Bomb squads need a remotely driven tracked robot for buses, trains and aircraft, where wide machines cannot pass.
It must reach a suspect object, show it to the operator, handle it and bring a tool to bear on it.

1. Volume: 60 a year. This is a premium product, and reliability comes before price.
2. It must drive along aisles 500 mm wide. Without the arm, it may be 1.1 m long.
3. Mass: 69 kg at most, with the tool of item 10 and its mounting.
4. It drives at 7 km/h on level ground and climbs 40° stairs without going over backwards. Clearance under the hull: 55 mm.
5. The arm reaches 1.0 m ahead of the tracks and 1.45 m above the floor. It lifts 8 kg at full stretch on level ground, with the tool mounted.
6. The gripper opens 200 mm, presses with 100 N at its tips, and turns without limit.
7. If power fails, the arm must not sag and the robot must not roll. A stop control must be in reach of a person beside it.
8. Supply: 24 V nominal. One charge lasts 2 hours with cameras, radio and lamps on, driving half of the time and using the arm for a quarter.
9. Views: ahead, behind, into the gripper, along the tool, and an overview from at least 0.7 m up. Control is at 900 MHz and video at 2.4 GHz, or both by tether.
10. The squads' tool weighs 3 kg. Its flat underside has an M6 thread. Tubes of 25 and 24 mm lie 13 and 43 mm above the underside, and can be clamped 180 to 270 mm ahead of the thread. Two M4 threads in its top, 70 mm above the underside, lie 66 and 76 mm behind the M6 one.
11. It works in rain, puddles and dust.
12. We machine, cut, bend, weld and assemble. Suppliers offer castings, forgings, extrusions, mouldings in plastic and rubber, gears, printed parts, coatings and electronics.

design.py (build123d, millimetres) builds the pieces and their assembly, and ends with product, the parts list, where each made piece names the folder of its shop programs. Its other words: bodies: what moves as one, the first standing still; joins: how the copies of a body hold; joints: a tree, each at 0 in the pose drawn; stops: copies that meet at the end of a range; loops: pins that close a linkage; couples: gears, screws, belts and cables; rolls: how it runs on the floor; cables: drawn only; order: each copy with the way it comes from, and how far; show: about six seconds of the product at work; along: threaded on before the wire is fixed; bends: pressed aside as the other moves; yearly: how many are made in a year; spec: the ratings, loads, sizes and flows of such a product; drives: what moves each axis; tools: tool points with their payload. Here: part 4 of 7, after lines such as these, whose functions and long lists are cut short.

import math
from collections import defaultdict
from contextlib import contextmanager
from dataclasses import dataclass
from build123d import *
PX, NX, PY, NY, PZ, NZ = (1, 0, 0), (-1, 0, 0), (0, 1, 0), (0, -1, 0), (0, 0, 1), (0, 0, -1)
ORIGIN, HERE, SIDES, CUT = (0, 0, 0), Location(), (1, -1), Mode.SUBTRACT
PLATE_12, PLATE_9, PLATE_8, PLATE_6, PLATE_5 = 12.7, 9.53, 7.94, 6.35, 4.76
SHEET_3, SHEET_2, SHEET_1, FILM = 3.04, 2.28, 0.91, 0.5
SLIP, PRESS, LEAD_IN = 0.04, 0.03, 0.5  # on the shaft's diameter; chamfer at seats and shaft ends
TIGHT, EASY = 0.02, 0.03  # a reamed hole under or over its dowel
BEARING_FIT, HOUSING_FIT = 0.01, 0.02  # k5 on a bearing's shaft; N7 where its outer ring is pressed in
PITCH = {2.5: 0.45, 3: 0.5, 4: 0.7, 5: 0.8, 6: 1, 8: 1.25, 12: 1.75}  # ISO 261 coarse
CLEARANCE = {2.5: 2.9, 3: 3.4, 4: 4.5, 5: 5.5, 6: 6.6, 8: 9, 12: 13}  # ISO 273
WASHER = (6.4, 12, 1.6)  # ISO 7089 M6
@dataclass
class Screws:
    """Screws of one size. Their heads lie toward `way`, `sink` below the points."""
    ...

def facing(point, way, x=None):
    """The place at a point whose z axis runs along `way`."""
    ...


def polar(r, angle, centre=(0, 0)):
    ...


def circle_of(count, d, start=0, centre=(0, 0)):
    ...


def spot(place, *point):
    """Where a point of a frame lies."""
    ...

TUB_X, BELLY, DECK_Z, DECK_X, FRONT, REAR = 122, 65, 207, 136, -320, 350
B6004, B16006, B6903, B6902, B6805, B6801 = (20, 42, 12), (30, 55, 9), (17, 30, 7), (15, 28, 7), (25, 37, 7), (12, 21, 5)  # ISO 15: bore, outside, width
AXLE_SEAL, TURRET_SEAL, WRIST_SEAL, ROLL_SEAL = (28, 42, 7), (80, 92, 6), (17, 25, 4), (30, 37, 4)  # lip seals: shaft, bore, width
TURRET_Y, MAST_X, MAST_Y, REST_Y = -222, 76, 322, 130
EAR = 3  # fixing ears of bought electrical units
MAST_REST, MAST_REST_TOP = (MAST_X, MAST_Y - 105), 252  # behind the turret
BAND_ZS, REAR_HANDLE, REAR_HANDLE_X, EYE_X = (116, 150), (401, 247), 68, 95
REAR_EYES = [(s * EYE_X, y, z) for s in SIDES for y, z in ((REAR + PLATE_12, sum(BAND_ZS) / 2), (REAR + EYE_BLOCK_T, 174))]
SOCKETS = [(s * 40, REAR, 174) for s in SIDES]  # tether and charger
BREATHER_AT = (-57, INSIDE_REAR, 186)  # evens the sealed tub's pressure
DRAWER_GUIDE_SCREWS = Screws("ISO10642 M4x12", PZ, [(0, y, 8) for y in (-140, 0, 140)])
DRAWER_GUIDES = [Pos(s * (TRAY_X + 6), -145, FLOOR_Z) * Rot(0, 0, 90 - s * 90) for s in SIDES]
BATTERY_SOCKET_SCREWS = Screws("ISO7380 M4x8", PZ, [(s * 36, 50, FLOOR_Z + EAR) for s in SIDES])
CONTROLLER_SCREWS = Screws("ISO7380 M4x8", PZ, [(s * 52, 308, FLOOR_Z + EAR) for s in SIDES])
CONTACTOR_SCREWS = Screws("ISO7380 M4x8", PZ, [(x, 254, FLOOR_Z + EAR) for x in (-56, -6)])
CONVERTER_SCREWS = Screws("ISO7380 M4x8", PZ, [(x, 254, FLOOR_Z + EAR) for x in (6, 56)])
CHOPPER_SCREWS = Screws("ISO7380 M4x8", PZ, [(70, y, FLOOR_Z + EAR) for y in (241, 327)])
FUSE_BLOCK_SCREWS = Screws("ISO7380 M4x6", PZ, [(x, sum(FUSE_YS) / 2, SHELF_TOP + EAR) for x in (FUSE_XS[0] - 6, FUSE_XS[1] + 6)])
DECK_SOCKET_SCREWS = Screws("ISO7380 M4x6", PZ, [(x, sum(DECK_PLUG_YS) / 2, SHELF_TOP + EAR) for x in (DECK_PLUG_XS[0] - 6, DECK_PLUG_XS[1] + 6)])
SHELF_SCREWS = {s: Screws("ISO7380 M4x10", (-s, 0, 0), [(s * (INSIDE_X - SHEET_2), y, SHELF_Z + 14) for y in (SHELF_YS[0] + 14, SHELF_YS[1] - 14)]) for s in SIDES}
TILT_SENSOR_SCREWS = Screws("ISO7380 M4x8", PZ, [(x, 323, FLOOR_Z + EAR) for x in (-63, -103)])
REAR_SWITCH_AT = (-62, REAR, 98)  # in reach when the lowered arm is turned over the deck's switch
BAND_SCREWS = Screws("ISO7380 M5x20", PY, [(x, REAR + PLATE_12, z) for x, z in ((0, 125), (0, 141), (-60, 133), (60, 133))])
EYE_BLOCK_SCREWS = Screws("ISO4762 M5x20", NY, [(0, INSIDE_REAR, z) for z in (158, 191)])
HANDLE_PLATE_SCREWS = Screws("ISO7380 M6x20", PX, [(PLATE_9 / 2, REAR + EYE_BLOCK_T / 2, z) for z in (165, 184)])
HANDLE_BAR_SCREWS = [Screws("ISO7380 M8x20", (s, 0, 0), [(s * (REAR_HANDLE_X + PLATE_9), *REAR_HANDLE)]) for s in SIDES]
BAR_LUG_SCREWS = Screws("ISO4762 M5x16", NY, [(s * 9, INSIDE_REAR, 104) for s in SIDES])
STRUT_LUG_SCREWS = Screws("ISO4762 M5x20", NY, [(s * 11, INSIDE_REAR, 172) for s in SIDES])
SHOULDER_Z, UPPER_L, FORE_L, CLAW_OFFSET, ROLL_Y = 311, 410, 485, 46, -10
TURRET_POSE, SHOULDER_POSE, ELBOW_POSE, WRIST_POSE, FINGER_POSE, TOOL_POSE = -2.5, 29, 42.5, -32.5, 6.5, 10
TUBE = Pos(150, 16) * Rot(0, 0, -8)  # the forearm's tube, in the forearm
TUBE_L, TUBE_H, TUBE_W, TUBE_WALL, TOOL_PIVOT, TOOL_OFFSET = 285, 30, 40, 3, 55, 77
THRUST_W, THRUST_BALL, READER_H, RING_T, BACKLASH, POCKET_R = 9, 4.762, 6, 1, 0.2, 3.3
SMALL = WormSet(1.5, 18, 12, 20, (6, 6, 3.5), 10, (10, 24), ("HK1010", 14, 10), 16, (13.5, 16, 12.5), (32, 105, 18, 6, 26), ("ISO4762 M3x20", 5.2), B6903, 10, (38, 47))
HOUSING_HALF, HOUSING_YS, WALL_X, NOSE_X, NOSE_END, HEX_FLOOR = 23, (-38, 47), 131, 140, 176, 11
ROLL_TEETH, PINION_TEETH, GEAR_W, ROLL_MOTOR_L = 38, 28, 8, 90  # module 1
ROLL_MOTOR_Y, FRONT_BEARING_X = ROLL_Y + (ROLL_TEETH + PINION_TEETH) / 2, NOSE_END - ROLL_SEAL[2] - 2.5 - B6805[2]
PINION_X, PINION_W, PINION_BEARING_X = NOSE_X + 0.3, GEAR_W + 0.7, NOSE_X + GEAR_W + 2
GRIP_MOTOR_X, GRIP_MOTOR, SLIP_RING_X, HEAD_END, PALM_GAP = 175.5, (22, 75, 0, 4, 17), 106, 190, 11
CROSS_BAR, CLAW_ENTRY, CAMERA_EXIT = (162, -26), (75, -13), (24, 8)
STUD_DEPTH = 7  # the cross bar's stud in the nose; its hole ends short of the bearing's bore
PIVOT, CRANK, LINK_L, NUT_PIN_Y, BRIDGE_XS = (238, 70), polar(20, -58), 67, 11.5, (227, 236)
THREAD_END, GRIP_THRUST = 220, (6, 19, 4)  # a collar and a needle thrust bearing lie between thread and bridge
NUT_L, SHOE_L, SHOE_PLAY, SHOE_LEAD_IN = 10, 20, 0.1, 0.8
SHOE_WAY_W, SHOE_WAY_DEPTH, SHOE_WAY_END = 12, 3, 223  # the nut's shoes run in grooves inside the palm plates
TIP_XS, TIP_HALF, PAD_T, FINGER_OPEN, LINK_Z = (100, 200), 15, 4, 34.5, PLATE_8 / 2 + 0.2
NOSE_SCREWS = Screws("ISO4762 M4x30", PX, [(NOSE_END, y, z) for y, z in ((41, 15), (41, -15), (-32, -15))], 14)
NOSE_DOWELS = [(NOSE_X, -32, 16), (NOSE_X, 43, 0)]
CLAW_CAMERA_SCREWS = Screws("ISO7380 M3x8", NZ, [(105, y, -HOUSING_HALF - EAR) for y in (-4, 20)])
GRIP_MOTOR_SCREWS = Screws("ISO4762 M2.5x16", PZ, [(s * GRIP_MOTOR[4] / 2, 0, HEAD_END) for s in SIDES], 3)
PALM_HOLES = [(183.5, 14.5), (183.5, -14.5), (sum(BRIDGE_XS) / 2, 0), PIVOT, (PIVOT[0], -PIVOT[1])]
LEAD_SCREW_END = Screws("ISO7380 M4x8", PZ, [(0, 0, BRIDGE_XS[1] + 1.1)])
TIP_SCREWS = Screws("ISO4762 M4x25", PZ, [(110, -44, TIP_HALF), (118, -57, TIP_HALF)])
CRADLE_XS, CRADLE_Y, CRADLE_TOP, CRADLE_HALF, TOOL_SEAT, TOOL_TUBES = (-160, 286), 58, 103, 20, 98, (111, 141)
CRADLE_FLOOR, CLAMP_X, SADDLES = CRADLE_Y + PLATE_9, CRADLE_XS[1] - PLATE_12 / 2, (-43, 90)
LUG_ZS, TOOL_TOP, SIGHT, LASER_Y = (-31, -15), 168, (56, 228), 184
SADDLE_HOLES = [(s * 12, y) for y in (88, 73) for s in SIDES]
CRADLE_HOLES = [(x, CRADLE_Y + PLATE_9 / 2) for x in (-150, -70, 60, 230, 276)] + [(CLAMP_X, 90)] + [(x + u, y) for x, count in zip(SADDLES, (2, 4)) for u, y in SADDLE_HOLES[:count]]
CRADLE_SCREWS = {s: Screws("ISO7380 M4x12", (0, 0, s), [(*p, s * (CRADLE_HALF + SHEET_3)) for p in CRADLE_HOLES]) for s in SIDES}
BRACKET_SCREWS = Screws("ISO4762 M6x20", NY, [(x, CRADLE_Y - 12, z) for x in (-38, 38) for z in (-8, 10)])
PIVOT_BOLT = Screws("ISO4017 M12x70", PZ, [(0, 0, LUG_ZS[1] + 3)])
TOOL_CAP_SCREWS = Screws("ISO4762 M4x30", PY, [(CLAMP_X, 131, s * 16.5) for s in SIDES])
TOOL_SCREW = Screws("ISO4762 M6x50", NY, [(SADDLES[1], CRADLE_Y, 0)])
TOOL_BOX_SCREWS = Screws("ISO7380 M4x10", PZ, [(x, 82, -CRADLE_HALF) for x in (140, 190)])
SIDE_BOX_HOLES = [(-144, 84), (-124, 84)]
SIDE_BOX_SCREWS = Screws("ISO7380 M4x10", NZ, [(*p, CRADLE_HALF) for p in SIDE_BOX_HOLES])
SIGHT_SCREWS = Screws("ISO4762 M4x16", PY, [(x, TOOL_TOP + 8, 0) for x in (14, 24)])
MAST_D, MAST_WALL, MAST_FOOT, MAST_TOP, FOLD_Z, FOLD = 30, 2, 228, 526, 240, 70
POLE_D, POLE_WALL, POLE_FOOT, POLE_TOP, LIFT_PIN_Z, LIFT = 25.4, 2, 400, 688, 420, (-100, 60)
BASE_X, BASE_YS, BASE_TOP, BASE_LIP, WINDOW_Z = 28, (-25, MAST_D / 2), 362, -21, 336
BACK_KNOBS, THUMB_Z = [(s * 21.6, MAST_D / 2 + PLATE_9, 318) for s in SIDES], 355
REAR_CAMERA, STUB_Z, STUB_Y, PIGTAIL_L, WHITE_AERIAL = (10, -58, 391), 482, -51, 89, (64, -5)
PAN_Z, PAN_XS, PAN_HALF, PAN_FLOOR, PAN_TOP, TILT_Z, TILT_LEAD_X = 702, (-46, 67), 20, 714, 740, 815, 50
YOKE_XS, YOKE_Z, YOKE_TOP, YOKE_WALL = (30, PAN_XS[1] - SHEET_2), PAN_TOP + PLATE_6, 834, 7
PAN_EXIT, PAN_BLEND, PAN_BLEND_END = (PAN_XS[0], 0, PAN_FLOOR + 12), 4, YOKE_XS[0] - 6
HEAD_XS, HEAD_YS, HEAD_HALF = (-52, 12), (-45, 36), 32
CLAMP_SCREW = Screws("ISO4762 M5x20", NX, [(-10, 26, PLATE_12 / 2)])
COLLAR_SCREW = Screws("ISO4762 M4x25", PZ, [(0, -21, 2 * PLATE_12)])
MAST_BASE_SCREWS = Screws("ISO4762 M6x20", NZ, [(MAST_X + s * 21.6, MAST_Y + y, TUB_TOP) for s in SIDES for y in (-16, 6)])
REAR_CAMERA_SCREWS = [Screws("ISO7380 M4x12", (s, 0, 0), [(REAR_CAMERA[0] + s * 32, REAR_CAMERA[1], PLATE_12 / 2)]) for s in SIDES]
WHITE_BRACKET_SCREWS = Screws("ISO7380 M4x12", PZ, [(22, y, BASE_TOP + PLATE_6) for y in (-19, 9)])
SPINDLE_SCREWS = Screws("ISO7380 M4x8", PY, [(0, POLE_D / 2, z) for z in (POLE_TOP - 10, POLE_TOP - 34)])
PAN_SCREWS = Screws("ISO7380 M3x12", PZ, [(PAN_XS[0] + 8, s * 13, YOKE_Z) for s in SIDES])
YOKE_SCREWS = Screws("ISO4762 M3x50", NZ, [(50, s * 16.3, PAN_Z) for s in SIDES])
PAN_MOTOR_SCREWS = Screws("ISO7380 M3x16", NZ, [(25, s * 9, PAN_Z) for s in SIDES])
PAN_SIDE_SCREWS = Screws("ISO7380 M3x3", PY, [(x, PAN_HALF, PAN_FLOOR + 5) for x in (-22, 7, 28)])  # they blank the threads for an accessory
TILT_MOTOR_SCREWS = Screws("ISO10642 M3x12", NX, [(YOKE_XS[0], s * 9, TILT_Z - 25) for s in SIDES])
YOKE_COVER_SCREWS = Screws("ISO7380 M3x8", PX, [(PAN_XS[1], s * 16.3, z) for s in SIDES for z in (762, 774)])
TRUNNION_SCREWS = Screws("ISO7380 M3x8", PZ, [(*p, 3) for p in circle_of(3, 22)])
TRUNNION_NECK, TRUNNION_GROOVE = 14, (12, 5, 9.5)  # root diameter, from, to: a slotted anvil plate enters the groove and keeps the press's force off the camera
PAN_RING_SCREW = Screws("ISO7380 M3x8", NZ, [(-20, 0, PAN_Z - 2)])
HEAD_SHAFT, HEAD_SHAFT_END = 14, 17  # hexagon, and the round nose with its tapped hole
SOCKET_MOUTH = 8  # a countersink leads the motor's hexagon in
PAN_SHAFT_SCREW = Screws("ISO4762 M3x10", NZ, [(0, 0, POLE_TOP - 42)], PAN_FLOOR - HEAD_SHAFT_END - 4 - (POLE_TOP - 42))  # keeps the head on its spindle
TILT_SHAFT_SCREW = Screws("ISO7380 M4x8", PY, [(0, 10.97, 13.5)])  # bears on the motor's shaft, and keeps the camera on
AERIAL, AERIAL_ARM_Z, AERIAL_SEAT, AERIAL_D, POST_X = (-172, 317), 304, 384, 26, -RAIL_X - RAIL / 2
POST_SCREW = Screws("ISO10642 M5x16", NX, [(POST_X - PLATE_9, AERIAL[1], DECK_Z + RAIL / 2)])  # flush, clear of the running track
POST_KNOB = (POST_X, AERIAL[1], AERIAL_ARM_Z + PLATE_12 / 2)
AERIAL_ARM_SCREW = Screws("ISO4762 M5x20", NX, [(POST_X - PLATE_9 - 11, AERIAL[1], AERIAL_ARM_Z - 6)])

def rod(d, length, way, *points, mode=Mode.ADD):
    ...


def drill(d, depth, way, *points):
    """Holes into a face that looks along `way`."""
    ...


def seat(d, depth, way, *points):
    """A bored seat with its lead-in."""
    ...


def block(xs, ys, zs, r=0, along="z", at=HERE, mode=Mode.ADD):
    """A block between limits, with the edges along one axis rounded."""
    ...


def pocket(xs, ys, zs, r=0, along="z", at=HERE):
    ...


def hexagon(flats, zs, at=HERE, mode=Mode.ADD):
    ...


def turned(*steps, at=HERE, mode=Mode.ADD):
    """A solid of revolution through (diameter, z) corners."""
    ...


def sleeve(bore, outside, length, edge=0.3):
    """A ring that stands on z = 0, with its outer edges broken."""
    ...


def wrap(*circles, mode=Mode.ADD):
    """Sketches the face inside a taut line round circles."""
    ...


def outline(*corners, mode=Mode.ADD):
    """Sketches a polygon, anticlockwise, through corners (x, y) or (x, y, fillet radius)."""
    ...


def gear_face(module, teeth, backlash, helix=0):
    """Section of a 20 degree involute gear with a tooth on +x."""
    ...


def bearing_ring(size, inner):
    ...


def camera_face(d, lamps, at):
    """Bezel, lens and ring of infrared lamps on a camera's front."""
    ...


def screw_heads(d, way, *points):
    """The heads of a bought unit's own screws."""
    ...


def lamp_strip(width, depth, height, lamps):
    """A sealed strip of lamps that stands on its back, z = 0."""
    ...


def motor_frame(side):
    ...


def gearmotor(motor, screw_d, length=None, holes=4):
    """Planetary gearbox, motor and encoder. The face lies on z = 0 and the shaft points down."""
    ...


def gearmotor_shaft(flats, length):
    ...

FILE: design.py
def make_claw_nose():
    with BuildPart() as nose:
        block((NOSE_X, NOSE_END), HOUSING_YS, (-HOUSING_HALF, HOUSING_HALF))
        chamfer(nose.edges().filter_by(Axis.X), 3)
        drill(ROLL_TEETH + 4, GEAR_W + 2, NX, (NOSE_X, ROLL_Y, 0))
        drill(PINION_TEETH + 4, GEAR_W + 2, NX, (NOSE_X, ROLL_MOTOR_Y, 0))
        seat(B6801[1] - HOUSING_FIT, B6801[2], NX, (PINION_BEARING_X, ROLL_MOTOR_Y, 0))
        drill(17, B6801[2] + 1, NX, (PINION_BEARING_X, ROLL_MOTOR_Y, 0))
        seat(B6805[1] - HOUSING_FIT, FRONT_BEARING_X + B6805[2] - NOSE_X - GEAR_W - 2, NX, (NOSE_X + GEAR_W + 2, ROLL_Y, 0))
        seat(ROLL_SEAL[1], ROLL_SEAL[2], PX, (NOSE_END, ROLL_Y, 0))
        drill(33, NOSE_END - NOSE_X, NX, (NOSE_X, ROLL_Y, 0))
        drill(3 + EASY, 6, NX, *NOSE_DOWELS)
        drill(6, STUD_DEPTH + 2 * PITCH[6], PZ, (*CROSS_BAR, HOUSING_HALF))
        NOSE_SCREWS.clear()
    return nose.part


def make_roll_seal():
    return sleeve(*ROLL_SEAL)


def make_roll_motor():
    return gearmotor(SMALL.motor, 3, ROLL_MOTOR_L)


def make_roll_motor_shaft():
    return gearmotor_shaft(SMALL.motor[3], NOSE_X - WALL_X + GEAR_W)


def pinion_journal():
    d, shoulder = B6801[0] + BEARING_FIT, PINION_BEARING_X - PINION_X
    turned((0, 0), (14, 0), (14, shoulder), (d, shoulder), (d, shoulder + B6801[2] - LEAD_IN), (d - 1, shoulder + B6801[2]), (0, shoulder + B6801[2]))


def make_roll_pinion():
    with BuildPart() as pinion:  # its far end runs in a bearing in the nose
        extrude(gear_face(1, PINION_TEETH, BACKLASH / 2), PINION_W)
        pinion_journal()
        hexagon(SMALL.motor[3], (0, 2 * GEAR_W), mode=CUT)
    return pinion.part


def make_roll_gear():
    with BuildPart() as gear:  # its hub spaces the two bearings
        extrude(Pos(0, 0, 0.7) * gear_face(1, ROLL_TEETH, BACKLASH / 2), GEAR_W)
        rod(28.5, FRONT_BEARING_X - NOSE_X, PZ, ORIGIN)
        seat(B6805[0] - 0.02, FRONT_BEARING_X - NOSE_X, PZ, (0, 0, FRONT_BEARING_X - NOSE_X))
    return gear.part


def make_roll_spindle():
    d, land, start, shoulder, head = B6805[0] + BEARING_FIT, ROLL_SEAL[0], WALL_X + 1, FRONT_BEARING_X + B6805[2], NOSE_END + 1
    with BuildPart() as spindle:
        turned((0, start), (d - 0.6, start), (d, start + 0.3), (d, shoulder), (land - 2.5, shoulder), (land, shoulder + 2.4), (land, head), (44, head), (44, HEAD_END), (0, HEAD_END))
        drill(GRIP_MOTOR[0] + 0.2, GRIP_MOTOR_X - start, NZ, (0, 0, start))
        drill(8.6, HEAD_END - start, NZ, (0, 0, start))
        for s in SIDES:
            pocket((-25, 25), (s * PALM_GAP, s * 25), (head, HEAD_END))
        drill(4, 2 * PALM_GAP, PY, *[(y, PALM_GAP, x) for x, y in PALM_HOLES[:2]])
        GRIP_MOTOR_SCREWS.clear()
    return spindle.part


def make_grip_motor():
    return gearmotor(GRIP_MOTOR, 2.5, holes=2)


def make_grip_motor_shaft():
    return gearmotor_shaft(GRIP_MOTOR[3], 6)


def make_claw_slip_ring_rotor():
    return sleeve(GRIP_MOTOR[0] - 2 + 0.06, 26, 22)


def make_claw_slip_ring_stator():
    ring = sleeve(26.1, 33, 22)
    with BuildPart() as stator:
        add(ring)
        block((-5, 5), (15, HOUSING_HALF - 3), (3, 19))
        drill(3, 6, PY, (0, HOUSING_HALF - 3, 11))
    return stator.part


def make_claw_camera():
    front = NOSE_END - 5
    with BuildPart() as camera:
        block((112, front), (-24, 36), (-68, -30), 3, "x")
        block((112, 130), (-9, 25), (-31, -HOUSING_HALF))
        block((100, 130), (-9, 25), (-HOUSING_HALF - EAR, -HOUSING_HALF), 3)
        camera_face(30, 4, facing((front, 8, -50), PX))
        rod(6, 2, PX, *[(front, -15, z) for z in (-41, -50, -59)])
        screw_heads(4, PX, *[(front, y, z) for y in (-20, 32) for z in (-64, -34)])
        CLAW_CAMERA_SCREWS.clear()
    return camera.part


# ---------------------------------------------------------------- Claw

def nut_position(opening):
    """Where the nut stands on its screw when the fingers are so many degrees open."""
    pin = spot(Pos(*PIVOT) * Rot(0, 0, opening), *CRANK)
    return pin.X - math.sqrt(LINK_L ** 2 - (pin.Y - NUT_PIN_Y) ** 2)


def make_lead_screw():
    start, shoulder, end = GRIP_MOTOR_X + 0.5, THREAD_END, BRIDGE_XS[1] + 0.1
    with BuildPart() as spindle:
        turned((0, start), (8, start), (8, shoulder), (5.95, shoulder), (5.95, end), (0, end))
        hexagon(GRIP_MOTOR[3], (start, start + 6), mode=CUT)
        drill(GRIP_MOTOR[3] - 0.1, 8, NZ, (0, 0, start))
        LEAD_SCREW_END.tap()
    return spindle.part


def make_thrust_collar():
    return sleeve(GRIP_THRUST[0], GRIP_THRUST[1], BRIDGE_XS[0] - GRIP_THRUST[2] - THREAD_END)  # turns with the screw


def make_grip_thrust_rollers():
    return sleeve(*GRIP_THRUST[:2], GRIP_THRUST[2] - 1, 0.1)


def make_grip_thrust_race():
    return sleeve(GRIP_THRUST[0] + 0.2, GRIP_THRUST[1], 1, 0.1)


def make_grip_nut():
    front, over_head = NUT_L / 2, PALM_GAP + 2 * SHOE_PLAY
    with BuildPart() as nut:  # its shoes take the links' side thrust off the screw, and reach back over the spindle's head
        with BuildSketch(Plane.YZ.offset(front)) as section:
            Rectangle(SHOE_WAY_W - SHOE_PLAY, 2 * (PALM_GAP + SHOE_WAY_DEPTH - SHOE_PLAY))
            chamfer(section.vertices(), SHOE_LEAD_IN)
        extrude(amount=-SHOE_L)
        pocket((front - SHOE_L, -front), (-SHOE_WAY_W, SHOE_WAY_W), (-over_head, over_head))
        with BuildSketch():
            SlotCenterToCenter(2 * NUT_PIN_Y, NUT_L, rotation=90)
        extrude(amount=PLATE_8 / 2, both=True)
        drill(8, NUT_L, PX, (front, 0, 0))
        drill(5.1, PLATE_8, PZ, *[(0, s * NUT_PIN_Y, PLATE_8 / 2) for s in SIDES])
    return nut.part


def make_screw_bridge():
    with BuildPart() as bridge:
        block(BRIDGE_XS, (-8, 8), (-PALM_GAP, PALM_GAP))
        drill(6 + EASY, 9, PX, (BRIDGE_XS[1], 0, 0))
        drill(4, 2 * PALM_GAP, PZ, (*PALM_HOLES[2], PALM_GAP))
    return bridge.part


def make_palm_plate():
    x, y = PIVOT
    centre = (NOSE_END + 86.2, 0)
    with BuildPart() as plate:
        with BuildSketch():
            wrap((*centre, 85), (x, -y, 12), (243, -33.5, -23), (sum(BRIDGE_XS) / 2 - 1, 0, 8), (243, 33.5, -23), (x, y, 12))
            for s in SIDES:
                with Locations(centre):
                    SlotArc(Edge.make_circle(73, start_angle=180 + s * 39 - 16, end_angle=180 + s * 39 + 16), 8, mode=CUT)
            with Locations(*[polar(59, 180 + a, centre) for a in range(-45, 46, 15)]):
                Circle(2.75, mode=CUT)
        extrude(amount=PLATE_5)
        pocket((NOSE_END - SHOE_WAY_W, SHOE_WAY_END), (-SHOE_WAY_W / 2, SHOE_WAY_W / 2), (0, SHOE_WAY_DEPTH), 5)  # guides the nut
        drill(CLEARANCE[4], PLATE_5, NZ, *PALM_HOLES)
    return plate.part


def make_finger():
    with BuildPart() as finger:
        with BuildSketch():
            wrap((0, 0, 11), (*CRANK, 9), *[(x, y, 6.5) for x, y, _ in TIP_SCREWS.points[::-1]], (40, -14, 16))
            wrap((34, -17, 4), (88, -41, 4), mode=CUT)
        extrude(amount=PLATE_8 / 2, both=True)
        Hole((8 + EASY) / 2)
        drill(5.1, PLATE_8, PZ, (*CRANK, PLATE_8 / 2))
        TIP_SCREWS.clear()
    return finger.part


def make_fingertip():
    (root, end), face = TIP_XS, PAD_T - PIVOT[1]
    with BuildPart() as tip:
        with BuildSketch():
            outline((root, face), (end, face), (end, face + 5, 2), (165, face + 10, 40), (120, -35, 4), (root, -35, 2))
        extrude(amount=TIP_HALF, both=True)
        pocket((root - 10, root + 30), (face, 0), (-4.05, 4.05), 4, "y")
        drill(CLEARANCE[4], TIP_HALF, PZ, *TIP_SCREWS.points)
        drill(4, 2 * TIP_HALF, PZ, *TIP_SCREWS.points)
    return tip.part


def make_tip_lining():
    start, end, face, hook = TIP_XS[0] + 32, TIP_XS[1], -PIVOT[1], PAD_T - 0.2
    with BuildPart() as lining:  # its hooked end keeps round work in; the upper and lower hooks pass each other
        with BuildSketch():
            outline((start, face), (end - 10, face), (end - 4, face - hook), (end, face - hook), (end, face + PAD_T), (start, face + PAD_T))
        extrude(amount=4, both=True)
    return lining.part


def make_finger_link():
    with BuildPart() as link:
        with BuildSketch():
            wrap((0, 0, 5), (LINK_L, 0, 5))
        extrude(amount=SHEET_3)
        drill(5 - TIGHT, SHEET_3, NZ, ORIGIN, (LINK_L, 0, 0))
    return link.part


def make_finger_post():
    return sleeve(4, 8 - 0.06, 2 * PALM_GAP)


def make_finger_spacer():
    return sleeve(8.1, 13, PALM_GAP - PLATE_8 / 2 - 0.1)


# ---------------------------------------------------------------- Tool cradle

def make_tool_spacer():
    return sleeve(CLEARANCE[12], 32, TOOL_OFFSET + LUG_ZS[0] - TUBE_W / 2)


def make_tool_bracket():
    shelf = CRADLE_Y - 12
    with BuildPart() as bracket:
        with BuildSketch(Plane.XY.offset(LUG_ZS[0])):
            wrap((0, 0, 24), (46, shelf), (46, CRADLE_Y), (-46, CRADLE_Y), (-46, shelf))
        extrude(amount=LUG_ZS[1] - LUG_ZS[0])
        block((-46, 46), (shelf, CRADLE_Y), (LUG_ZS[1], 18))
        PIVOT_BOLT.clear()
        BRACKET_SCREWS.clear()
    return bracket.part


def make_cradle_base():
    with BuildPart() as base:
        block(CRADLE_XS, (CRADLE_Y, CRADLE_FLOOR), (-CRADLE_HALF, CRADLE_HALF))
        TOOL_SCREW.clear()
        for screws in (BRACKET_SCREWS, *CRADLE_SCREWS.values()):
            screws.tap()
    return base.part


def make_cradle_side():
    with BuildPart() as side:
        block(CRADLE_XS, (CRADLE_Y, CRADLE_TOP), (0, SHEET_3), 2)
        drill(CLEARANCE[4], SHEET_3, NZ, *CRADLE_HOLES, *[p[:2] for p in TOOL_BOX_SCREWS.points], *SIDE_BOX_HOLES)
    return side.part


def make_cradle_saddle():
    with BuildPart() as saddle:
        block((-19, 19), (CRADLE_FLOOR, TOOL_SEAT), (-CRADLE_HALF, CRADLE_HALF))
        drill(CLEARANCE[6], TOOL_SEAT - CRADLE_FLOOR, PY, (0, TOOL_SEAT, 0))
        for s in SIDES:
            drill(4, 12, (0, 0, s), *[(*p, s * CRADLE_HALF) for p in SADDLE_HOLES])
    return saddle.part


def make_cradle_front():
    with BuildPart() as front:
        block((CRADLE_XS[1] - PLATE_12, CRADLE_XS[1]), (CRADLE_FLOOR, TOOL_TUBES[0]), (-CRADLE_HALF, CRADLE_HALF))
        drill(25, PLATE_12, PX, (CRADLE_XS[1], TOOL_TUBES[0], 0))
        for screws in (TOOL_CAP_SCREWS, *CRADLE_SCREWS.values()):
            screws.tap()
    return front.part


def make_cradle_cap():
    low, ledge = TOOL_TUBES[0], TOOL_CAP_SCREWS.points[0][1]
    with BuildPart() as cap:
        with BuildSketch(Plane.YZ.offset(CRADLE_XS[1] - PLATE_12)):
            outline((low, -23), (162, -23, 16), (162, 23, 16), (low, 23))
            wrap((low, 0, 12.5), (TOOL_TUBES[1] - 0.5, 0, 12.5), mode=CUT)
        extrude(amount=PLATE_12)
        for s in SIDES:
            pocket((CLAMP_X - 4.2, CLAMP_X + 4.2), (ledge, 170), (s * 12.3, s * 30), 4.1, "y")
        TOOL_CAP_SCREWS.clear()
    return cap.part


def make_tool_payload():
    low, high = TOOL_TUBES
    with BuildPart() as tool:
        with BuildSketch():
            outline((-175, TOOL_SEAT), (85, TOOL_SEAT), (85, TOOL_TOP, 8), (-105, TOOL_TOP, 30), (-175, 138, 6))
        extrude(amount=16, both=True)
        block((85, 268), (TOOL_SEAT, 142), (-19.5, 19.5), 12, "x")
        for k in range(12):
            for s in SIDES:
                pocket((130 + 9 * k, 134 + 9 * k), (106, 134), (s * 18.5, s * 20))
        pocket((-55, 70), (138, 150), (14, 16), 3)
        turned((0, 80), (24, 80), (24, 418), (19, 418), (19, 412), (0, 412), at=facing((0, high, 0), PX))
        turned((0, 260), (25, 260), (25, 360), (33, 364), (33, 398), (22, 408), (0, 410), at=facing((0, low, 0), PX))
        rod(22, 155, (-1, -0.33, 0), (-165, 126, 0))
        turned((0, 0), (27, 0), (27, 50), *[(27 + k % 2 * 2, 52 + 4 * k) for k in range(12)], (24, 100), (0, 100), at=facing((-172, 110, 0), (-0.28, -1, 0)))
        block((-106, -84), (160, 184), (-10, 10), 6)
        block((364, 384), (high, 172), (-6, 6), 5)
        with Locations(facing((-157, 140, 22), PX)):
            Torus(7, 2.5)
        TOOL_SCREW.tap()
        SIGHT_SCREWS.tap()
    return tool.part


def make_tool_junction_box():
    with BuildPart() as box:
        block((120, 210), (46, 96), (-CRADLE_HALF - SHEET_3 - 18, -CRADLE_HALF - SHEET_3), 4)
        TOOL_BOX_SCREWS.tap()
    return box.part


def make_tool_module():
    with BuildPart() as box:
        block((-158, -110), (71, 102), (CRADLE_HALF + SHEET_3, 42), 12)
        block((-157, -111), (72, 101), (42, 44), 11)  # lid
        screw_heads(4.5, PZ, *[(x, y, 44) for x in (-148, -120) for y in (78, 95)])
        SIDE_BOX_SCREWS.tap()
    return box.part


def make_sight_bracket():
    with BuildPart() as bracket:
        with BuildSketch():
            outline((8, TOOL_TOP), (74, TOOL_TOP), (74, 200, 3), (32, 200, 6), (32, TOOL_TOP + 8, 3.3), (8, TOOL_TOP + 8))
        extrude(amount=12, both=True)
        SIGHT_SCREWS.clear()
        drill(6, 11, PY, (SIGHT[0], 200, 0))
        drill(6, 11, PX, (74, LASER_Y, 0))
        drill(5, 24, PZ, (42, 182, 12))
    return bracket.part


def make_sight_camera():
    with BuildPart() as camera:
        with Locations(facing(ORIGIN, PX)):
            Sphere(27, arc_size2=0, align=(Align.CENTER, Align.CENTER, Align.MAX))
        turned((0, 0), (54, 0), (54, 8), (55.5, 8), (55.5, 16), (50, 22), (0, 22), at=facing(ORIGIN, PX))
        camera_face(46, 14, facing((22, 0, 0), PX))
        turned((0, 15), (22, 15), (22, 28), (6, 28), (6, 35), (0, 35), at=facing(ORIGIN, NY))
    return camera.part


def make_aiming_lamp():
    with BuildPart() as lamp:
        turned((0, -7), (6, -7), (6, 0), (25, 0), (25, 8), (19, 8), (19, 40), (23, 42), (23, 72), (9, 72), (9, 69), (0, 69))
    return lamp.part


# ---------------------------------------------------------------- Mast, camera head and aerials

def make_mast_base():
    slot, fold = (-MAST_D / 2 - 0.1, MAST_D / 2 + 0.1), math.radians(FOLD + 5)
    lip = FOLD_Z - (MAST_D / 2 + BASE_LIP * math.cos(fold)) / math.sin(fold)  # clear of the folded mast, which lies in its clip
    with BuildPart() as base:
        block((-BASE_X, BASE_X), BASE_YS, (DECK_Z, BASE_TOP))
        pocket(slot, BASE_YS, (lip, BASE_TOP + 10), 7, "y")
        pocket(slot, (BASE_LIP, BASE_YS[1]), (DECK_Z + 7, BASE_TOP + 10), 7, "y")
        drill(26, 2 * BASE_X, PX, (BASE_X, -5, WINDOW_Z))
        pocket((-BASE_X, BASE_X), (-15, 5), (FOLD_Z + 20, WINDOW_Z - 28), 7, "x")
        drill(8 - TIGHT, 2 * BASE_X, PX, (BASE_X, 0, FOLD_Z))
        drill(6, BASE_X, NX, (-BASE_X, 0, THUMB_Z))
        drill(5, 24, PY, *BACK_KNOBS)
        drill(6, 15, NZ, *[(x - MAST_X, y - MAST_Y, DECK_Z) for x, y, _ in MAST_BASE_SCREWS.points])
        WHITE_BRACKET_SCREWS.tap()
    return base.part


def make_mast_rest():
    return sleeve(6, 18, MAST_REST_TOP - DECK_Z)


def make_mast_clip():
    folded = Pos(0, MAST_Y - MAST_REST[1], FOLD_Z - MAST_REST_TOP) * Rot(FOLD, 0, 0)
    middle = FOLD_Z - MAST_REST_TOP + (MAST_Y - MAST_REST[1]) / math.tan(math.radians(FOLD))
    with BuildPart() as clip:  # cushions the folded mast, and its lips hold it down
        block((-20, 20), (-7, 7), (0, middle + 10), 3, "y")
        turned((0, 0), (MAST_D, 0), (MAST_D, 200), (0, 200), at=folded, mode=CUT)
        pocket((1.5 - MAST_D / 2, MAST_D / 2 - 1.5), (-7, 7), (middle, middle + 10))
        rod(6, 12, NZ, ORIGIN)
    return clip.part


def make_mast_back():
    with BuildPart() as back:
        block((-BASE_X, BASE_X), (BASE_YS[1], BASE_YS[1] + PLATE_9), (310, BASE_TOP), 3, "y")
        drill(26, PLATE_9, NY, (0, BASE_YS[1], WINDOW_Z + 4))
        drill(CLEARANCE[5], PLATE_9, PY, *BACK_KNOBS)
    return back.part


def make_mast_tube():
    with BuildPart() as tube:
        turned((MAST_D - 2 * MAST_WALL, MAST_FOOT), (MAST_D, MAST_FOOT), (MAST_D, MAST_TOP), (MAST_D - 2 * MAST_WALL, MAST_TOP))
        drill(8.1, MAST_D, PX, (MAST_D / 2, 0, FOLD_Z))
        drill(6.2, MAST_D / 2, NX, (-MAST_D / 2, 0, THUMB_Z))  # the thumb screw's tip locks the mast upright
        with BuildSketch(Plane.YZ):  # guides and stops the pole
            wrap(*[(0, LIFT_PIN_Z + z, 2.6) for z in LIFT])
        extrude(amount=MAST_D, mode=CUT)
    return tube.part


def make_mast_pole():
    with BuildPart() as tube:
        turned((POLE_D - 2 * POLE_WALL, POLE_FOOT), (POLE_D, POLE_FOOT), (POLE_D, POLE_TOP), (POLE_D - 2 * POLE_WALL, POLE_TOP))
        drill(5 - TIGHT, POLE_D, PX, (POLE_D / 2, 0, LIFT_PIN_Z))
        SPINDLE_SCREWS.clear()
    return tube.part


def mast_clamp(bore, *lobe):
    """A slit collar in the part being built, with its ears toward +y."""
    with BuildSketch() as ring:
        wrap((0, 0, 20), (14, 20.5, -4), (8, 31, 2), (-8, 31, 2), (-14, 20.5, -4), (0, -0.01, 20), *lobe)
        Circle(bore / 2, mode=CUT)
        with Locations((0, 25)):
            Rectangle(4.2, 30, mode=CUT)
    extrude(ring.sketch, PLATE_12)
    drill(CLEARANCE[5], 10, NX, *CLAMP_SCREW.points)
    CLAMP_SCREW.tap()


def make_tube_collar():
    with BuildPart() as collar:
        mast_clamp(MAST_D, (0, -21, 5))
        COLLAR_SCREW.tap()
    return collar.part


def make_pole_collar():
    with BuildPart() as collar:
        mast_clamp(POLE_D + SLIP, (0, -21, 5))
        drill(CLEARANCE[4], PLATE_12, NZ, (*COLLAR_SCREW.points[0][:2], 0))
    return collar.part


def make_stub_clamp():
    with BuildPart() as clamp:
        mast_clamp(MAST_D, (0, STUB_Y, 16))
        drill(12, PLATE_12, NZ, (0, STUB_Y, 0))  # M12 x 1.5
    return clamp.part


def make_camera_clamp():
    x, y, _ = REAR_CAMERA
    with BuildPart() as clamp:
        mast_clamp(MAST_D, (x - 29, y - 5, 3), (x + 29, y - 5, 3), (x + 24, -28, 8))
        pocket((x - 26, x + 26), (y - 20, -29), (0, PLATE_12), 5)
        for screws in REAR_CAMERA_SCREWS:
            screws.clear()
    return clamp.part


def make_rear_camera():
    x, y, z = *REAR_CAMERA[:2], PLATE_12 / 2
    with BuildPart() as camera:
        block((x - 26, x + 26), (y - 16, y + 22), (z - 23, z + 23), 12, "y")
        block((x - 20, x + 20), (y - 26, y + 10), (z + 21, z + 25), 6)  # sun hood
        turned((0, 0), (20, 0), (20, 6), (16, 9), (0, 10), at=Pos(x, y - 2, z + 25))  # the hood's knob
        hexagon(9, (0, 8), facing((x + 26, y + 14, z + 14), PX))
        camera_face(40, 10, facing((x, y - 16, z), NY))
        for screws in REAR_CAMERA_SCREWS:
            screws.tap()
    return camera.part


def make_stub_aerial():
    with BuildPart() as aerial:
        turned((0, -20), (12, -20), (12, 0), (31, 0), (28, 50), (22, 54), (0, 55))
    return aerial.part


def make_aerial_plug():
    with BuildPart() as plug:  # with its tail and the ferrite on it
        turned((0, 0), (10, 0), (10, -29), (4, -29), (4, -51), (15, -51), (19, -54), (19, 3 - PIGTAIL_L), (15, -PIGTAIL_L), (0, -PIGTAIL_L))
        hexagon(16, (-14, 0))
        drill(12, 9, PZ, ORIGIN)
    return plug.part


def make_white_aerial():
    with BuildPart() as aerial:
        turned((0, -16), (12, -16), (12, 0), (25, 0), (25, 70), (15, 90), (15, 210), (21, 210), (21, 221), (19.5, 222), (21, 223), (21, 228), (0, 228))
    return aerial.part


def make_white_aerial_bracket():
    with BuildPart() as bracket:
        with BuildSketch(Plane.XY.offset(BASE_TOP)):
            wrap(*[(x, y, 6.5) for x, y, _ in WHITE_BRACKET_SCREWS.points[::-1]], (*WHITE_AERIAL, 13))
        extrude(amount=PLATE_6)
        drill(12, PLATE_6, NZ, (*WHITE_AERIAL, BASE_TOP))  # M12 x 1.5
        WHITE_BRACKET_SCREWS.clear()
    return bracket.part


def make_wing_knob():
    with BuildPart() as knob:
        with BuildSketch(Plane.XY.offset(12)):
            wrap(*[(*polar(r, 60 * k), radius) for k, (r, radius) in enumerate([(14, 5), (21, -12)] * 3)])
        extrude(amount=10)
        fillet(knob.edges().group_by(Axis.Z)[-1], 2)
        turned((0, -20), (5, -20), (5, 0), (11, 0), (14, 12), (0, 12))
    return knob.part


def make_thumb_screw():
    with BuildPart() as part:
        turned((0, -15), (6, -15), (6, 0), (10, 0), (10, 13), (19, 14), (19, 20), (15, 22), (0, 22))
    return part.part


def socket_mouth(z):
    turned((0, z - SOCKET_MOUTH / 2), (SOCKET_MOUTH, z), (0, z), mode=CUT)

def make_pan_spindle():
    plug, d = POLE_D - 2 * POLE_WALL - 0.25, B6801[0] + BEARING_FIT
    with BuildPart() as spindle:
        turned((0, POLE_TOP - 42), (plug - 1, POLE_TOP - 42), (plug, POLE_TOP - 41.5), (plug, POLE_TOP), (POLE_D, POLE_TOP), (POLE_D, POLE_TOP + 2), (14, POLE_TOP + 2), (14, PAN_Z),
               (d, PAN_Z), (d, PAN_FLOOR - 1.5), (d - 1, PAN_FLOOR - 1), (0, PAN_FLOOR - 1))
        hexagon(6, (PAN_FLOOR - HEAD_SHAFT - 0.1, PAN_FLOOR), mode=CUT)
        drill(6, HEAD_SHAFT_END, PZ, (0, 0, PAN_FLOOR))
        socket_mouth(PAN_FLOOR - 1)
        PAN_SHAFT_SCREW.clear()
        pocket((-2.5, 2.5), (-POLE_D, -6.5), (POLE_TOP - 46, POLE_TOP + 4.5), 2.45, "y")  # groove for the lead
        SPINDLE_SCREWS.tap()
    return spindle.part


def make_pan_slip_ring_hub():
    return sleeve(14.06, 24, PAN_Z - POLE_TOP - 2.5)


def make_pan_slip_ring_case():
    with BuildPart() as case:
        with BuildSketch(Plane.XY.offset(PAN_Z - 2)):
            wrap((0, 0, 14.5), (-20, 0, 4))
        extrude(amount=2)
        rod(29, PAN_Z - POLE_TOP - 2.5, NZ, (0, 0, PAN_Z))
        drill(24.1, 14, PZ, (0, 0, PAN_Z))
        PAN_RING_SCREW.clear()
    return case.part


def head_motor_room(at, depth):
    """Pocket for a worm gearmotor whose face lies on the frame's z = 0."""
    with BuildSketch(Plane(at)) as room:
        outline((-16, -16.5, 4.2), (34, -16.5, 4.2), (40, -12.6, 4.2), (65, -12.6, 4.2), (65, 12.6, 4.2), (40, 12.6, 4.2), (34, 16.5, 4.2), (-16, 16.5, 4.2))
    extrude(room.sketch, depth, mode=CUT)


def make_pan_base():
    with BuildPart() as base:
        block(PAN_XS, (-PAN_HALF, PAN_HALF), (PAN_Z, PAN_TOP), 3)
        head_motor_room(Pos(0, 0, PAN_FLOOR), PAN_TOP - PAN_FLOOR)
        pocket((PAN_XS[0] + 4, 0), (-8, 8), (PAN_FLOOR, PAN_TOP), 4.2)
        seat(B6801[1] - HOUSING_FIT, 2 * B6801[2], NZ, (0, 0, PAN_Z))
        drill(17, PAN_FLOOR - PAN_Z, NZ, (0, 0, PAN_Z))
        drill(3.4, PAN_FLOOR - PAN_Z, NZ, (-30, 0, PAN_Z))
        drill(7, 5, NX, PAN_EXIT)
        for screws in (YOKE_SCREWS, PAN_MOTOR_SCREWS):
            screws.clear()
        for screws in (PAN_SCREWS, PAN_RING_SCREW, PAN_SIDE_SCREWS):
            screws.tap()
    return base.part


def make_pan_lid():
    with BuildPart() as lid:
        block(PAN_XS, (-PAN_HALF, PAN_HALF), (PAN_TOP, YOKE_Z), 3)
        for s in SIDES:  # its long edges are rounded, and run out before the yoke
            end = Vector(PAN_BLEND_END, s * (PAN_HALF + 2), YOKE_Z - PAN_BLEND)
            with BuildSketch(Plane(end, (0, -s, 0), (-s, 0, 0))) as corner:
                Rectangle(PAN_BLEND + 2, PAN_BLEND, align=Align.MIN)
                with Locations((PAN_BLEND + 2, 0)):
                    Circle(PAN_BLEND, mode=CUT)
            extrude(corner.sketch, PAN_BLEND_END - PAN_XS[0], NX, mode=CUT)
            revolve(corner.sketch, Axis(end, (0, 0, s)), 90, mode=CUT)
        drill(7, PLATE_6, NZ, (TILT_LEAD_X, 0, PAN_TOP))
        PAN_SCREWS.clear()
        YOKE_SCREWS.clear()
    return lid.part


def tilt_motor_place():
    return facing((YOKE_XS[0] + YOKE_WALL, 0, TILT_Z), PX, NZ)


def make_tilt_yoke():
    with BuildPart() as yoke:
        with BuildSketch(Plane.YZ.offset(YOKE_XS[0])):
            yoke_outline()
        extrude(amount=YOKE_XS[1] - YOKE_XS[0])
        head_motor_room(tilt_motor_place(), 30)
        seat(B6801[1] - HOUSING_FIT, B6801[2], NX, (YOKE_XS[0], 0, TILT_Z))
        drill(17, YOKE_WALL, NX, (YOKE_XS[0], 0, TILT_Z))
        drill(7, 5, NZ, (TILT_LEAD_X, 0, YOKE_Z))
        TILT_MOTOR_SCREWS.clear()
        YOKE_SCREWS.tap()
        YOKE_COVER_SCREWS.tap()
    return yoke.part


def yoke_outline():
    outline((-PAN_HALF, YOKE_Z), (PAN_HALF, YOKE_Z), (PAN_HALF, YOKE_TOP, 8), (-PAN_HALF, YOKE_TOP, 8))


def make_yoke_cover():
    with BuildPart() as cover:
        with BuildSketch(Plane.YZ.offset(YOKE_XS[1])):
            yoke_outline()
        extrude(amount=SHEET_2)
        YOKE_COVER_SCREWS.clear()
    return cover.part


def make_head_motor():
    with BuildPart() as motor:
        block((-14.5, 31.5), (-16, 16), (0, 25), 3)
        rod(24.4, 31, PX, (31.5, 0, 12.5))
        drill(7.6, 8, NZ, ORIGIN)
        drill(3, 6, NZ, *[(25, s * 9, 0) for s in SIDES])
    return motor.part


def make_head_motor_shaft():
    plain = gearmotor_shaft(6, HEAD_SHAFT)
    with BuildPart() as shaft:
        add(plain)
        rod(5.6, HEAD_SHAFT_END, NZ, ORIGIN)
        drill(3, 8, NZ, (0, 0, -HEAD_SHAFT_END))
    return shaft.part


def make_tilt_trunnion():
    shoulder, d = YOKE_XS[0] - HEAD_XS[1], B6801[0] + BEARING_FIT
    end = shoulder + YOKE_WALL - 1
    root, low, high = TRUNNION_GROOVE
    with BuildPart() as trunnion:
        turned((0, 0), (30, 0), (30, 3), (TRUNNION_NECK, 3), (TRUNNION_NECK, low), (root, low), (root, high), (TRUNNION_NECK, high),
               (TRUNNION_NECK, shoulder), (d, shoulder), (d, end - LEAD_IN), (d - 1, end), (0, end))
        hexagon(6, (end - HEAD_SHAFT, end), mode=CUT)
        drill(6, HEAD_SHAFT_END, PZ, (0, 0, end))
        socket_mouth(end)
        TILT_SHAFT_SCREW.tap()
        TRUNNION_SCREWS.clear()
    return trunnion.part


def trunnion_place():
    return facing((HEAD_XS[1], 0, 0), PX, NZ)


def make_zoom_camera():
    with BuildPart() as camera:
        block(HEAD_XS, HEAD_YS, (-HEAD_HALF, HEAD_HALF), 4, "y")
        turned((0, 0), (58, 0), (56, 8), (46, 8), (42, 2), (28, 2), (0, 4), at=facing((sum(HEAD_XS) / 2, HEAD_YS[0], 0), NY))
        screw_heads(4.5, NY, *[(x, HEAD_YS[0] - 2, z) for x, z in circle_of(4, 35, 45, (sum(HEAD_XS) / 2, 0))])
        block((HEAD_XS[1] - 2, HEAD_XS[1] + 14), (HEAD_YS[0] + 6, HEAD_YS[0] + 18), (-30, 30))  # the lamp's seat
        drill(5, 10, NY, (HEAD_XS[1] + 7, HEAD_YS[0] + 6, 0))
        rod(8, 10, NX, (HEAD_XS[0], -8, 0))
        hexagon(9, (0, 4), facing((HEAD_XS[0], -8, 0), NX))
        screw_heads(8, NZ, *[(x, y, -HEAD_HALF) for x in (HEAD_XS[0] + 14, HEAD_XS[1] - 14) for y in (-30, 20)])
        drill(3, 7, PX, *[spot(trunnion_place(), x, y, 0) for x, y, _ in TRUNNION_SCREWS.points])
    return camera.part


def make_head_lamp():
    strip = lamp_strip(10, 6, 56, 8)
    with BuildPart() as lamp:
        add(strip)
        rod(5, 8, NZ, ORIGIN)
    return lamp.part


def make_aerial_post():
    with BuildPart() as post:
        block((POST_X - PLATE_9, POST_X), (AERIAL[1] - 13, AERIAL[1] + 13), (DECK_Z, 321), 3, "x")
        drill(CLEARANCE[5], PLATE_9, PX, POST_KNOB)
        POST_SCREW.clear()
        AERIAL_ARM_SCREW.tap()
    return post.part


def make_slot_nut():
    with BuildPart() as nut:
        with BuildSketch(Plane.XZ):
            outline((0, -6.5), (1.4, -6.5), (4, -4), (4, 4), (1.4, 6.5), (0, 6.5))
        extrude(amount=9, both=True)
        drill(5, 4, NX, ORIGIN)
    return nut.part


def make_aerial_arm():
    x, y = POST_X - PLATE_9, AERIAL[1]
    with BuildPart() as arm:
        with BuildSketch(Plane.XY.offset(AERIAL_ARM_Z)):
            wrap((*AERIAL, 13), (x, y - 10), (x, y + 10))
        extrude(amount=PLATE_12)
        block((AERIAL_ARM_SCREW.points[0][0], x), (y - 10, y + 10), (AERIAL_ARM_Z - 12, AERIAL_ARM_Z))
        AERIAL_ARM_SCREW.clear()
        seat(16, PLATE_12, PZ, (*AERIAL, AERIAL_ARM_Z + PLATE_12))
        drill(5, 24, PX, POST_KNOB)
    return arm.part


def make_aerial_holder():
    low, foot, top = AERIAL_ARM_Z, AERIAL_ARM_Z + PLATE_12, AERIAL_SEAT + 12
    with BuildPart() as holder:
        turned((8, low), (15, low), (16 + PRESS, low + LEAD_IN), (16 + PRESS, foot), (26, foot), (26, AERIAL_SEAT - 2), (38, AERIAL_SEAT - 2), (38, top),
               (AERIAL_D + 0.1, top), (AERIAL_D + 0.1, AERIAL_SEAT), (19, AERIAL_SEAT), (19, 332), (8, 332))
        pocket((-20, 20), (-20, -3), (332, AERIAL_SEAT - 6))  # window for the plug
        drill(4, 10, NX, (-19, 0, AERIAL_SEAT + 6))
    return holder.part


def make_black_aerial():
    with BuildPart() as aerial:
        turned((0, -34), (9, -34), (9, -22), (12, -22), (12, 0), (AERIAL_D, 0), (AERIAL_D, 171), (AERIAL_D - 2, 172), (0, 172))
        hexagon(14, (-25, -15))
    return aerial.part


# ---------------------------------------------------------------- Standard parts

def make_bearing_6004_inner():
    return bearing_ring(B6004, True)


def make_bearing_6004_outer():
    return bearing_ring(B6004, False)


def joint_bearing_ring(inner):
    ring, (bore, outside, width) = bearing_ring(B16006, inner), B16006
    with BuildPart() as part:
        add(ring)
        with Locations((0, 0, width / 2)):
            Torus((bore + outside) / 4, 2.8 if inner else 2.83, mode=Mode.ADD if inner else CUT)
    return part.part


def make_bearing_16006_inner():
    return joint_bearing_ring(True)


def make_bearing_16006_outer():
    return joint_bearing_ring(False)


def make_bearing_6903_inner():
    return bearing_ring(B6903, True)


def make_bearing_6903_outer():
    return bearing_ring(B6903, False)


def make_bearing_6902_inner():
    return bearing_ring(B6902, True)


def make_bearing_6902_outer():
    return bearing_ring(B6902, False)


def make_bearing_6805_inner():
    return bearing_ring(B6805, True)


def make_bearing_6805_outer():
    return bearing_ring(B6805, False)


def make_bearing_6801_inner():
    return bearing_ring(B6801, True)


def make_bearing_6801_outer():
    return bearing_ring(B6801, False)


def make_arm_dowel():
    return sleeve(0, 6, 20)


def make_dowel():
    return sleeve(0, 5, 16)


def make_nose_dowel():
    return sleeve(0, 3, 10)


def make_link_pin():
    return sleeve(0, 5, 14)


def make_lift_pin():
    return sleeve(0, 5, 26)


def make_mast_pin():
    return sleeve(0, 8, 55)


def make_cross_bar_stud():
    return sleeve(0, 6, 20)


def make_washer():
    return sleeve(*WASHER, 0.1)


def make_pivot_washer():
    return sleeve(13, 37, 3, 0.2)


def make_wrist_washer():
    return sleeve(6.6, 22, 2, 0.2)


def make_lead_screw_washer():
    return sleeve(4.3, 12, 1, 0.2)


# ---------------------------------------------------------------- Where each copy goes, in the order of assembly

places, bodies, screw_sizes = defaultdict(list), defaultdict(list), {}
order, joins, joints, couples, loops, stops, drives, cables, bends = ([] for _ in range(9))
benches = [order]
HEADS = {"ISO4762": "Cap screw", "ISO7380": "Button screw", "ISO10642": "Countersunk screw", "ISO4017": "Hexagon bolt"}


@dataclass
class Link:
    """A body, and a frame in which its copies, joints and cable points are given."""
    body: str
    frame: Location

    def on(self, body=None, at=HERE):
        return Link(body or self.body, self.frame * at)

    def point(self, p):
        return [round(v, 4) for v in spot(self.frame, *p)]

    def way(self, v):
        return [round(c, 6) for c in (spot(self.frame, *v) - self.frame.position).normalized()]

    def copy(self, piece, at=HERE):
        places[piece].append(self.frame * at)
        bodies[self.body].append(f"{piece}-{len(places[piece])}")
        return bodies[self.body][-1]

    def step(self, copies, way=None, travel=60, **words):
        benches[-1].append({"put": copies, **({"from": self.way(way), "travel": travel} if way else {}), **words})

    def put(self, piece, way=None, at=HERE, travel=60, join=None, **words):
        copy = self.copy(piece, at)
        self.step([copy], way, travel, **words)
        if join:
            joins.append([copy, *join])
        return copy

    def screw(self, *patterns):  # each goes in with medium threadlocker, which also seals the threads through the tub
        for s in patterns:
            piece = s.size.replace(s.kind, HEADS[s.kind])
            screw_sizes[piece] = s.size
            copies = [self.copy(piece, facing(p, s.way)) for p in s.seats]
            self.step(copies, s.way, s.length + s.sink + 2)
        return copies[0]

    def screw_on_washers(self, s):
        self.step([self.copy("Washer", facing(p, -Vector(s.way))) for p in s.seats], s.way, 20)
        self.screw(s)

    def bearing(self, number, at, way, inner=None, outer=None, shaft=None, housing=None, travel=60):
        """Both rings in one step, each on its body; a ring is pressed where its shaft or housing is named."""
        rings = [self.on(inner).copy(f"Bearing {number} inner", at), self.on(outer).copy(f"Bearing {number} outer", at)]
        self.step(rings, way, travel)
        joins.extend([ring, mate, "press"] for ring, mate in zip(rings, (shaft, housing)) if mate)
        return rings

    @contextmanager
    def group(self, name, way=None, travel=100):
        benches.append([])
        yield
        steps = benches.pop()
        benches[-1].append({"group": name, "steps": steps})
        self.step(["@" + name], way, travel)

    def joint(self, name, parent, axis=PZ, at=ORIGIN, kind="hinge", **words):
        joints.append({"name": name, "type": kind, "on": parent, "moves": self.body, "at": self.point(at), "axis": self.way(axis), **words})

    def run(self, *corners):
        return [(self.body, spot(self.frame, *p)) for p in corners]


def cable(d, *runs, ease=0):
    """A cable through corners, each rounded to four diameters, or from `ease` before it, where the straights allow."""
    owners, points = zip(*[corner for run in runs for corner in run])
    legs = [b - a for a, b in zip(points, points[1:])]
    wanted = [0] + [max(ease, 4 * d * math.tan(math.radians(a.get_angle(b)) / 2)) for a, b in zip(legs, legs[1:])] + [0]
    shares = [min(1, (leg.length - 0.2) / (a + b or 1)) for leg, a, b in zip(legs, wanted, wanted[1:])]
    cuts = [0] + [w * min(a, b) for w, a, b in zip(wanted[1:], shares, shares[1:])] + [0]
    through = []
    for k, leg in enumerate(legs):
        way = leg.normalized()
        for n, p in ((k, points[k] + way * cuts[k]), (k + 1, points[k + 1] - way * cuts[k + 1])):
            if n in (k, len(legs)) or leg.length - cuts[k] - cuts[k + 1] > 1:
                through.append([owners[n], [round(v, 2) for v in p], [round(v, 4) for v in way]])
    cables.append({"d": d, "finish": "black rubber", "through": through})


HAND = {1: "left", -1: "right"}
hull = Link("hull", HERE)
drawer = hull.on("drawer")
turret = hull.on("turret", Pos(0, TURRET_Y) * Rot(0, 0, TURRET_POSE))
cheeks = turret.on(at=facing((0, 0, SHOULDER_Z), NX, NY))
upper = cheeks.on("upper arm", Rot(0, 0, 180 - SHOULDER_POSE))
fore = upper.on("forearm", Pos(UPPER_L, 0) * Rot(0, 0, ELBOW_POSE - 180))
wrist = fore.on("claw housing", Pos(FORE_L, 0, -CLAW_OFFSET) * Rot(0, 0, WRIST_POSE))
claw = wrist.on("claw", Pos(0, ROLL_Y))
cradle = fore.on(at=TUBE * Pos(TOOL_PIVOT, 0, TOOL_OFFSET) * Rot(0, 0, TOOL_POSE))
mast = hull.on("mast", Pos(MAST_X, MAST_Y))
pole, yoke, head = mast.on("mast pole"), mast.on("yoke"), mast.on("head", Pos(0, 0, TILT_Z))
ALONG = facing(ORIGIN, PX, PY)  # lays a turned piece along its link


def fit_tub():
    floor = hull.put("Floor")
    rear = hull.put("Rear plate", PY, join=(floor, "weld"))  # TIG fillets, sealed all along
    for s in SIDES:
        plate = hull.put("Side plate", (s, 0, 0), Pos(s * (TUB_X - PLATE_9 / 2), 0), join=(floor, "weld"))
        joins.append([plate, rear, "weld"])
        hull.put("Motor pad", PZ, motor_frame(s), 140, (floor, "weld"))
    hull.put("Lintel", PZ, join=(plate, "weld"))
    joins.append(["Lintel-1", "Side plate-1", "weld"])
    gasket = hull.put("Drawer gasket", NY)
    joins.extend([gasket, land, "glue"] for land in (floor, "Side plate-1", "Side plate-2", "Lintel-1"))
    hull.put("Breather", NY, facing(BREATHER_AT, NY), 20)
    for piece, screws in (("Rear band", BAND_SCREWS), ("Bar lug", BAR_LUG_SCREWS), ("Strut lug", STRUT_LUG_SCREWS)):
        hull.put(piece, PY)
        hull.screw(screws)
    for s in SIDES:
        pad, side = hull.on(at=Pos(s * EYE_X, 0)), hull.on(at=Pos(s * (REAR_HANDLE_X + PLATE_9 / 2), 0))
        with hull.group(f"{HAND[s]} eye block", PY):
            pad.put("Eye block")
            side.put("Handle plate", (-s, 0, 0))
            side.screw(Screws(HANDLE_PLATE_SCREWS.size, (-s, 0, 0), [(-s * x, y, z) for x, y, z in HANDLE_PLATE_SCREWS.points]))
        pad.screw(EYE_BLOCK_SCREWS)
    hull.put("Handle bar", PZ, facing((0, *REAR_HANDLE), PX))
    hull.screw(*HANDLE_BAR_SCREWS)
    hull.step([hull.copy("Towing eye", facing(p, PY, PZ if k % 2 else PX)) for k, p in enumerate(REAR_EYES)], PY)
    hull.step([hull.copy("Rear socket", facing(p, PY)) for p in SOCKETS], PY)
    hull.put("Stop switch", PY, facing(REAR_SWITCH_AT, PY))
    for at in DRAWER_GUIDES:
        hull.put("Drawer guide", NY, at, 340)
        hull.on(at=at).screw(DRAWER_GUIDE_SCREWS)
    hull.put("Drawer socket", PZ, travel=140)
    hull.screw(BATTERY_SOCKET_SCREWS)
    hull.put("Brake chopper", PZ, travel=140)
    hull.screw(CHOPPER_SCREWS)


def fit_power_units():
    for piece, screws in (("Traction controller", CONTROLLER_SCREWS), ("Contactor", CONTACTOR_SCREWS), ("Converter", CONVERTER_SCREWS), ("Tilt sensor", TILT_SENSOR_SCREWS)):
        hull.put(piece, PZ, travel=140)
        hull.screw(screws)


def fit_shelf():
    hull.put("Fuse shelf", PZ)
    hull.screw(*SHELF_SCREWS.values())
    for piece, screws in (("Fuse block", FUSE_BLOCK_SCREWS), ("Deck socket", DECK_SOCKET_SCREWS)):
        hull.put(piece, PZ)
        hull.screw(screws)
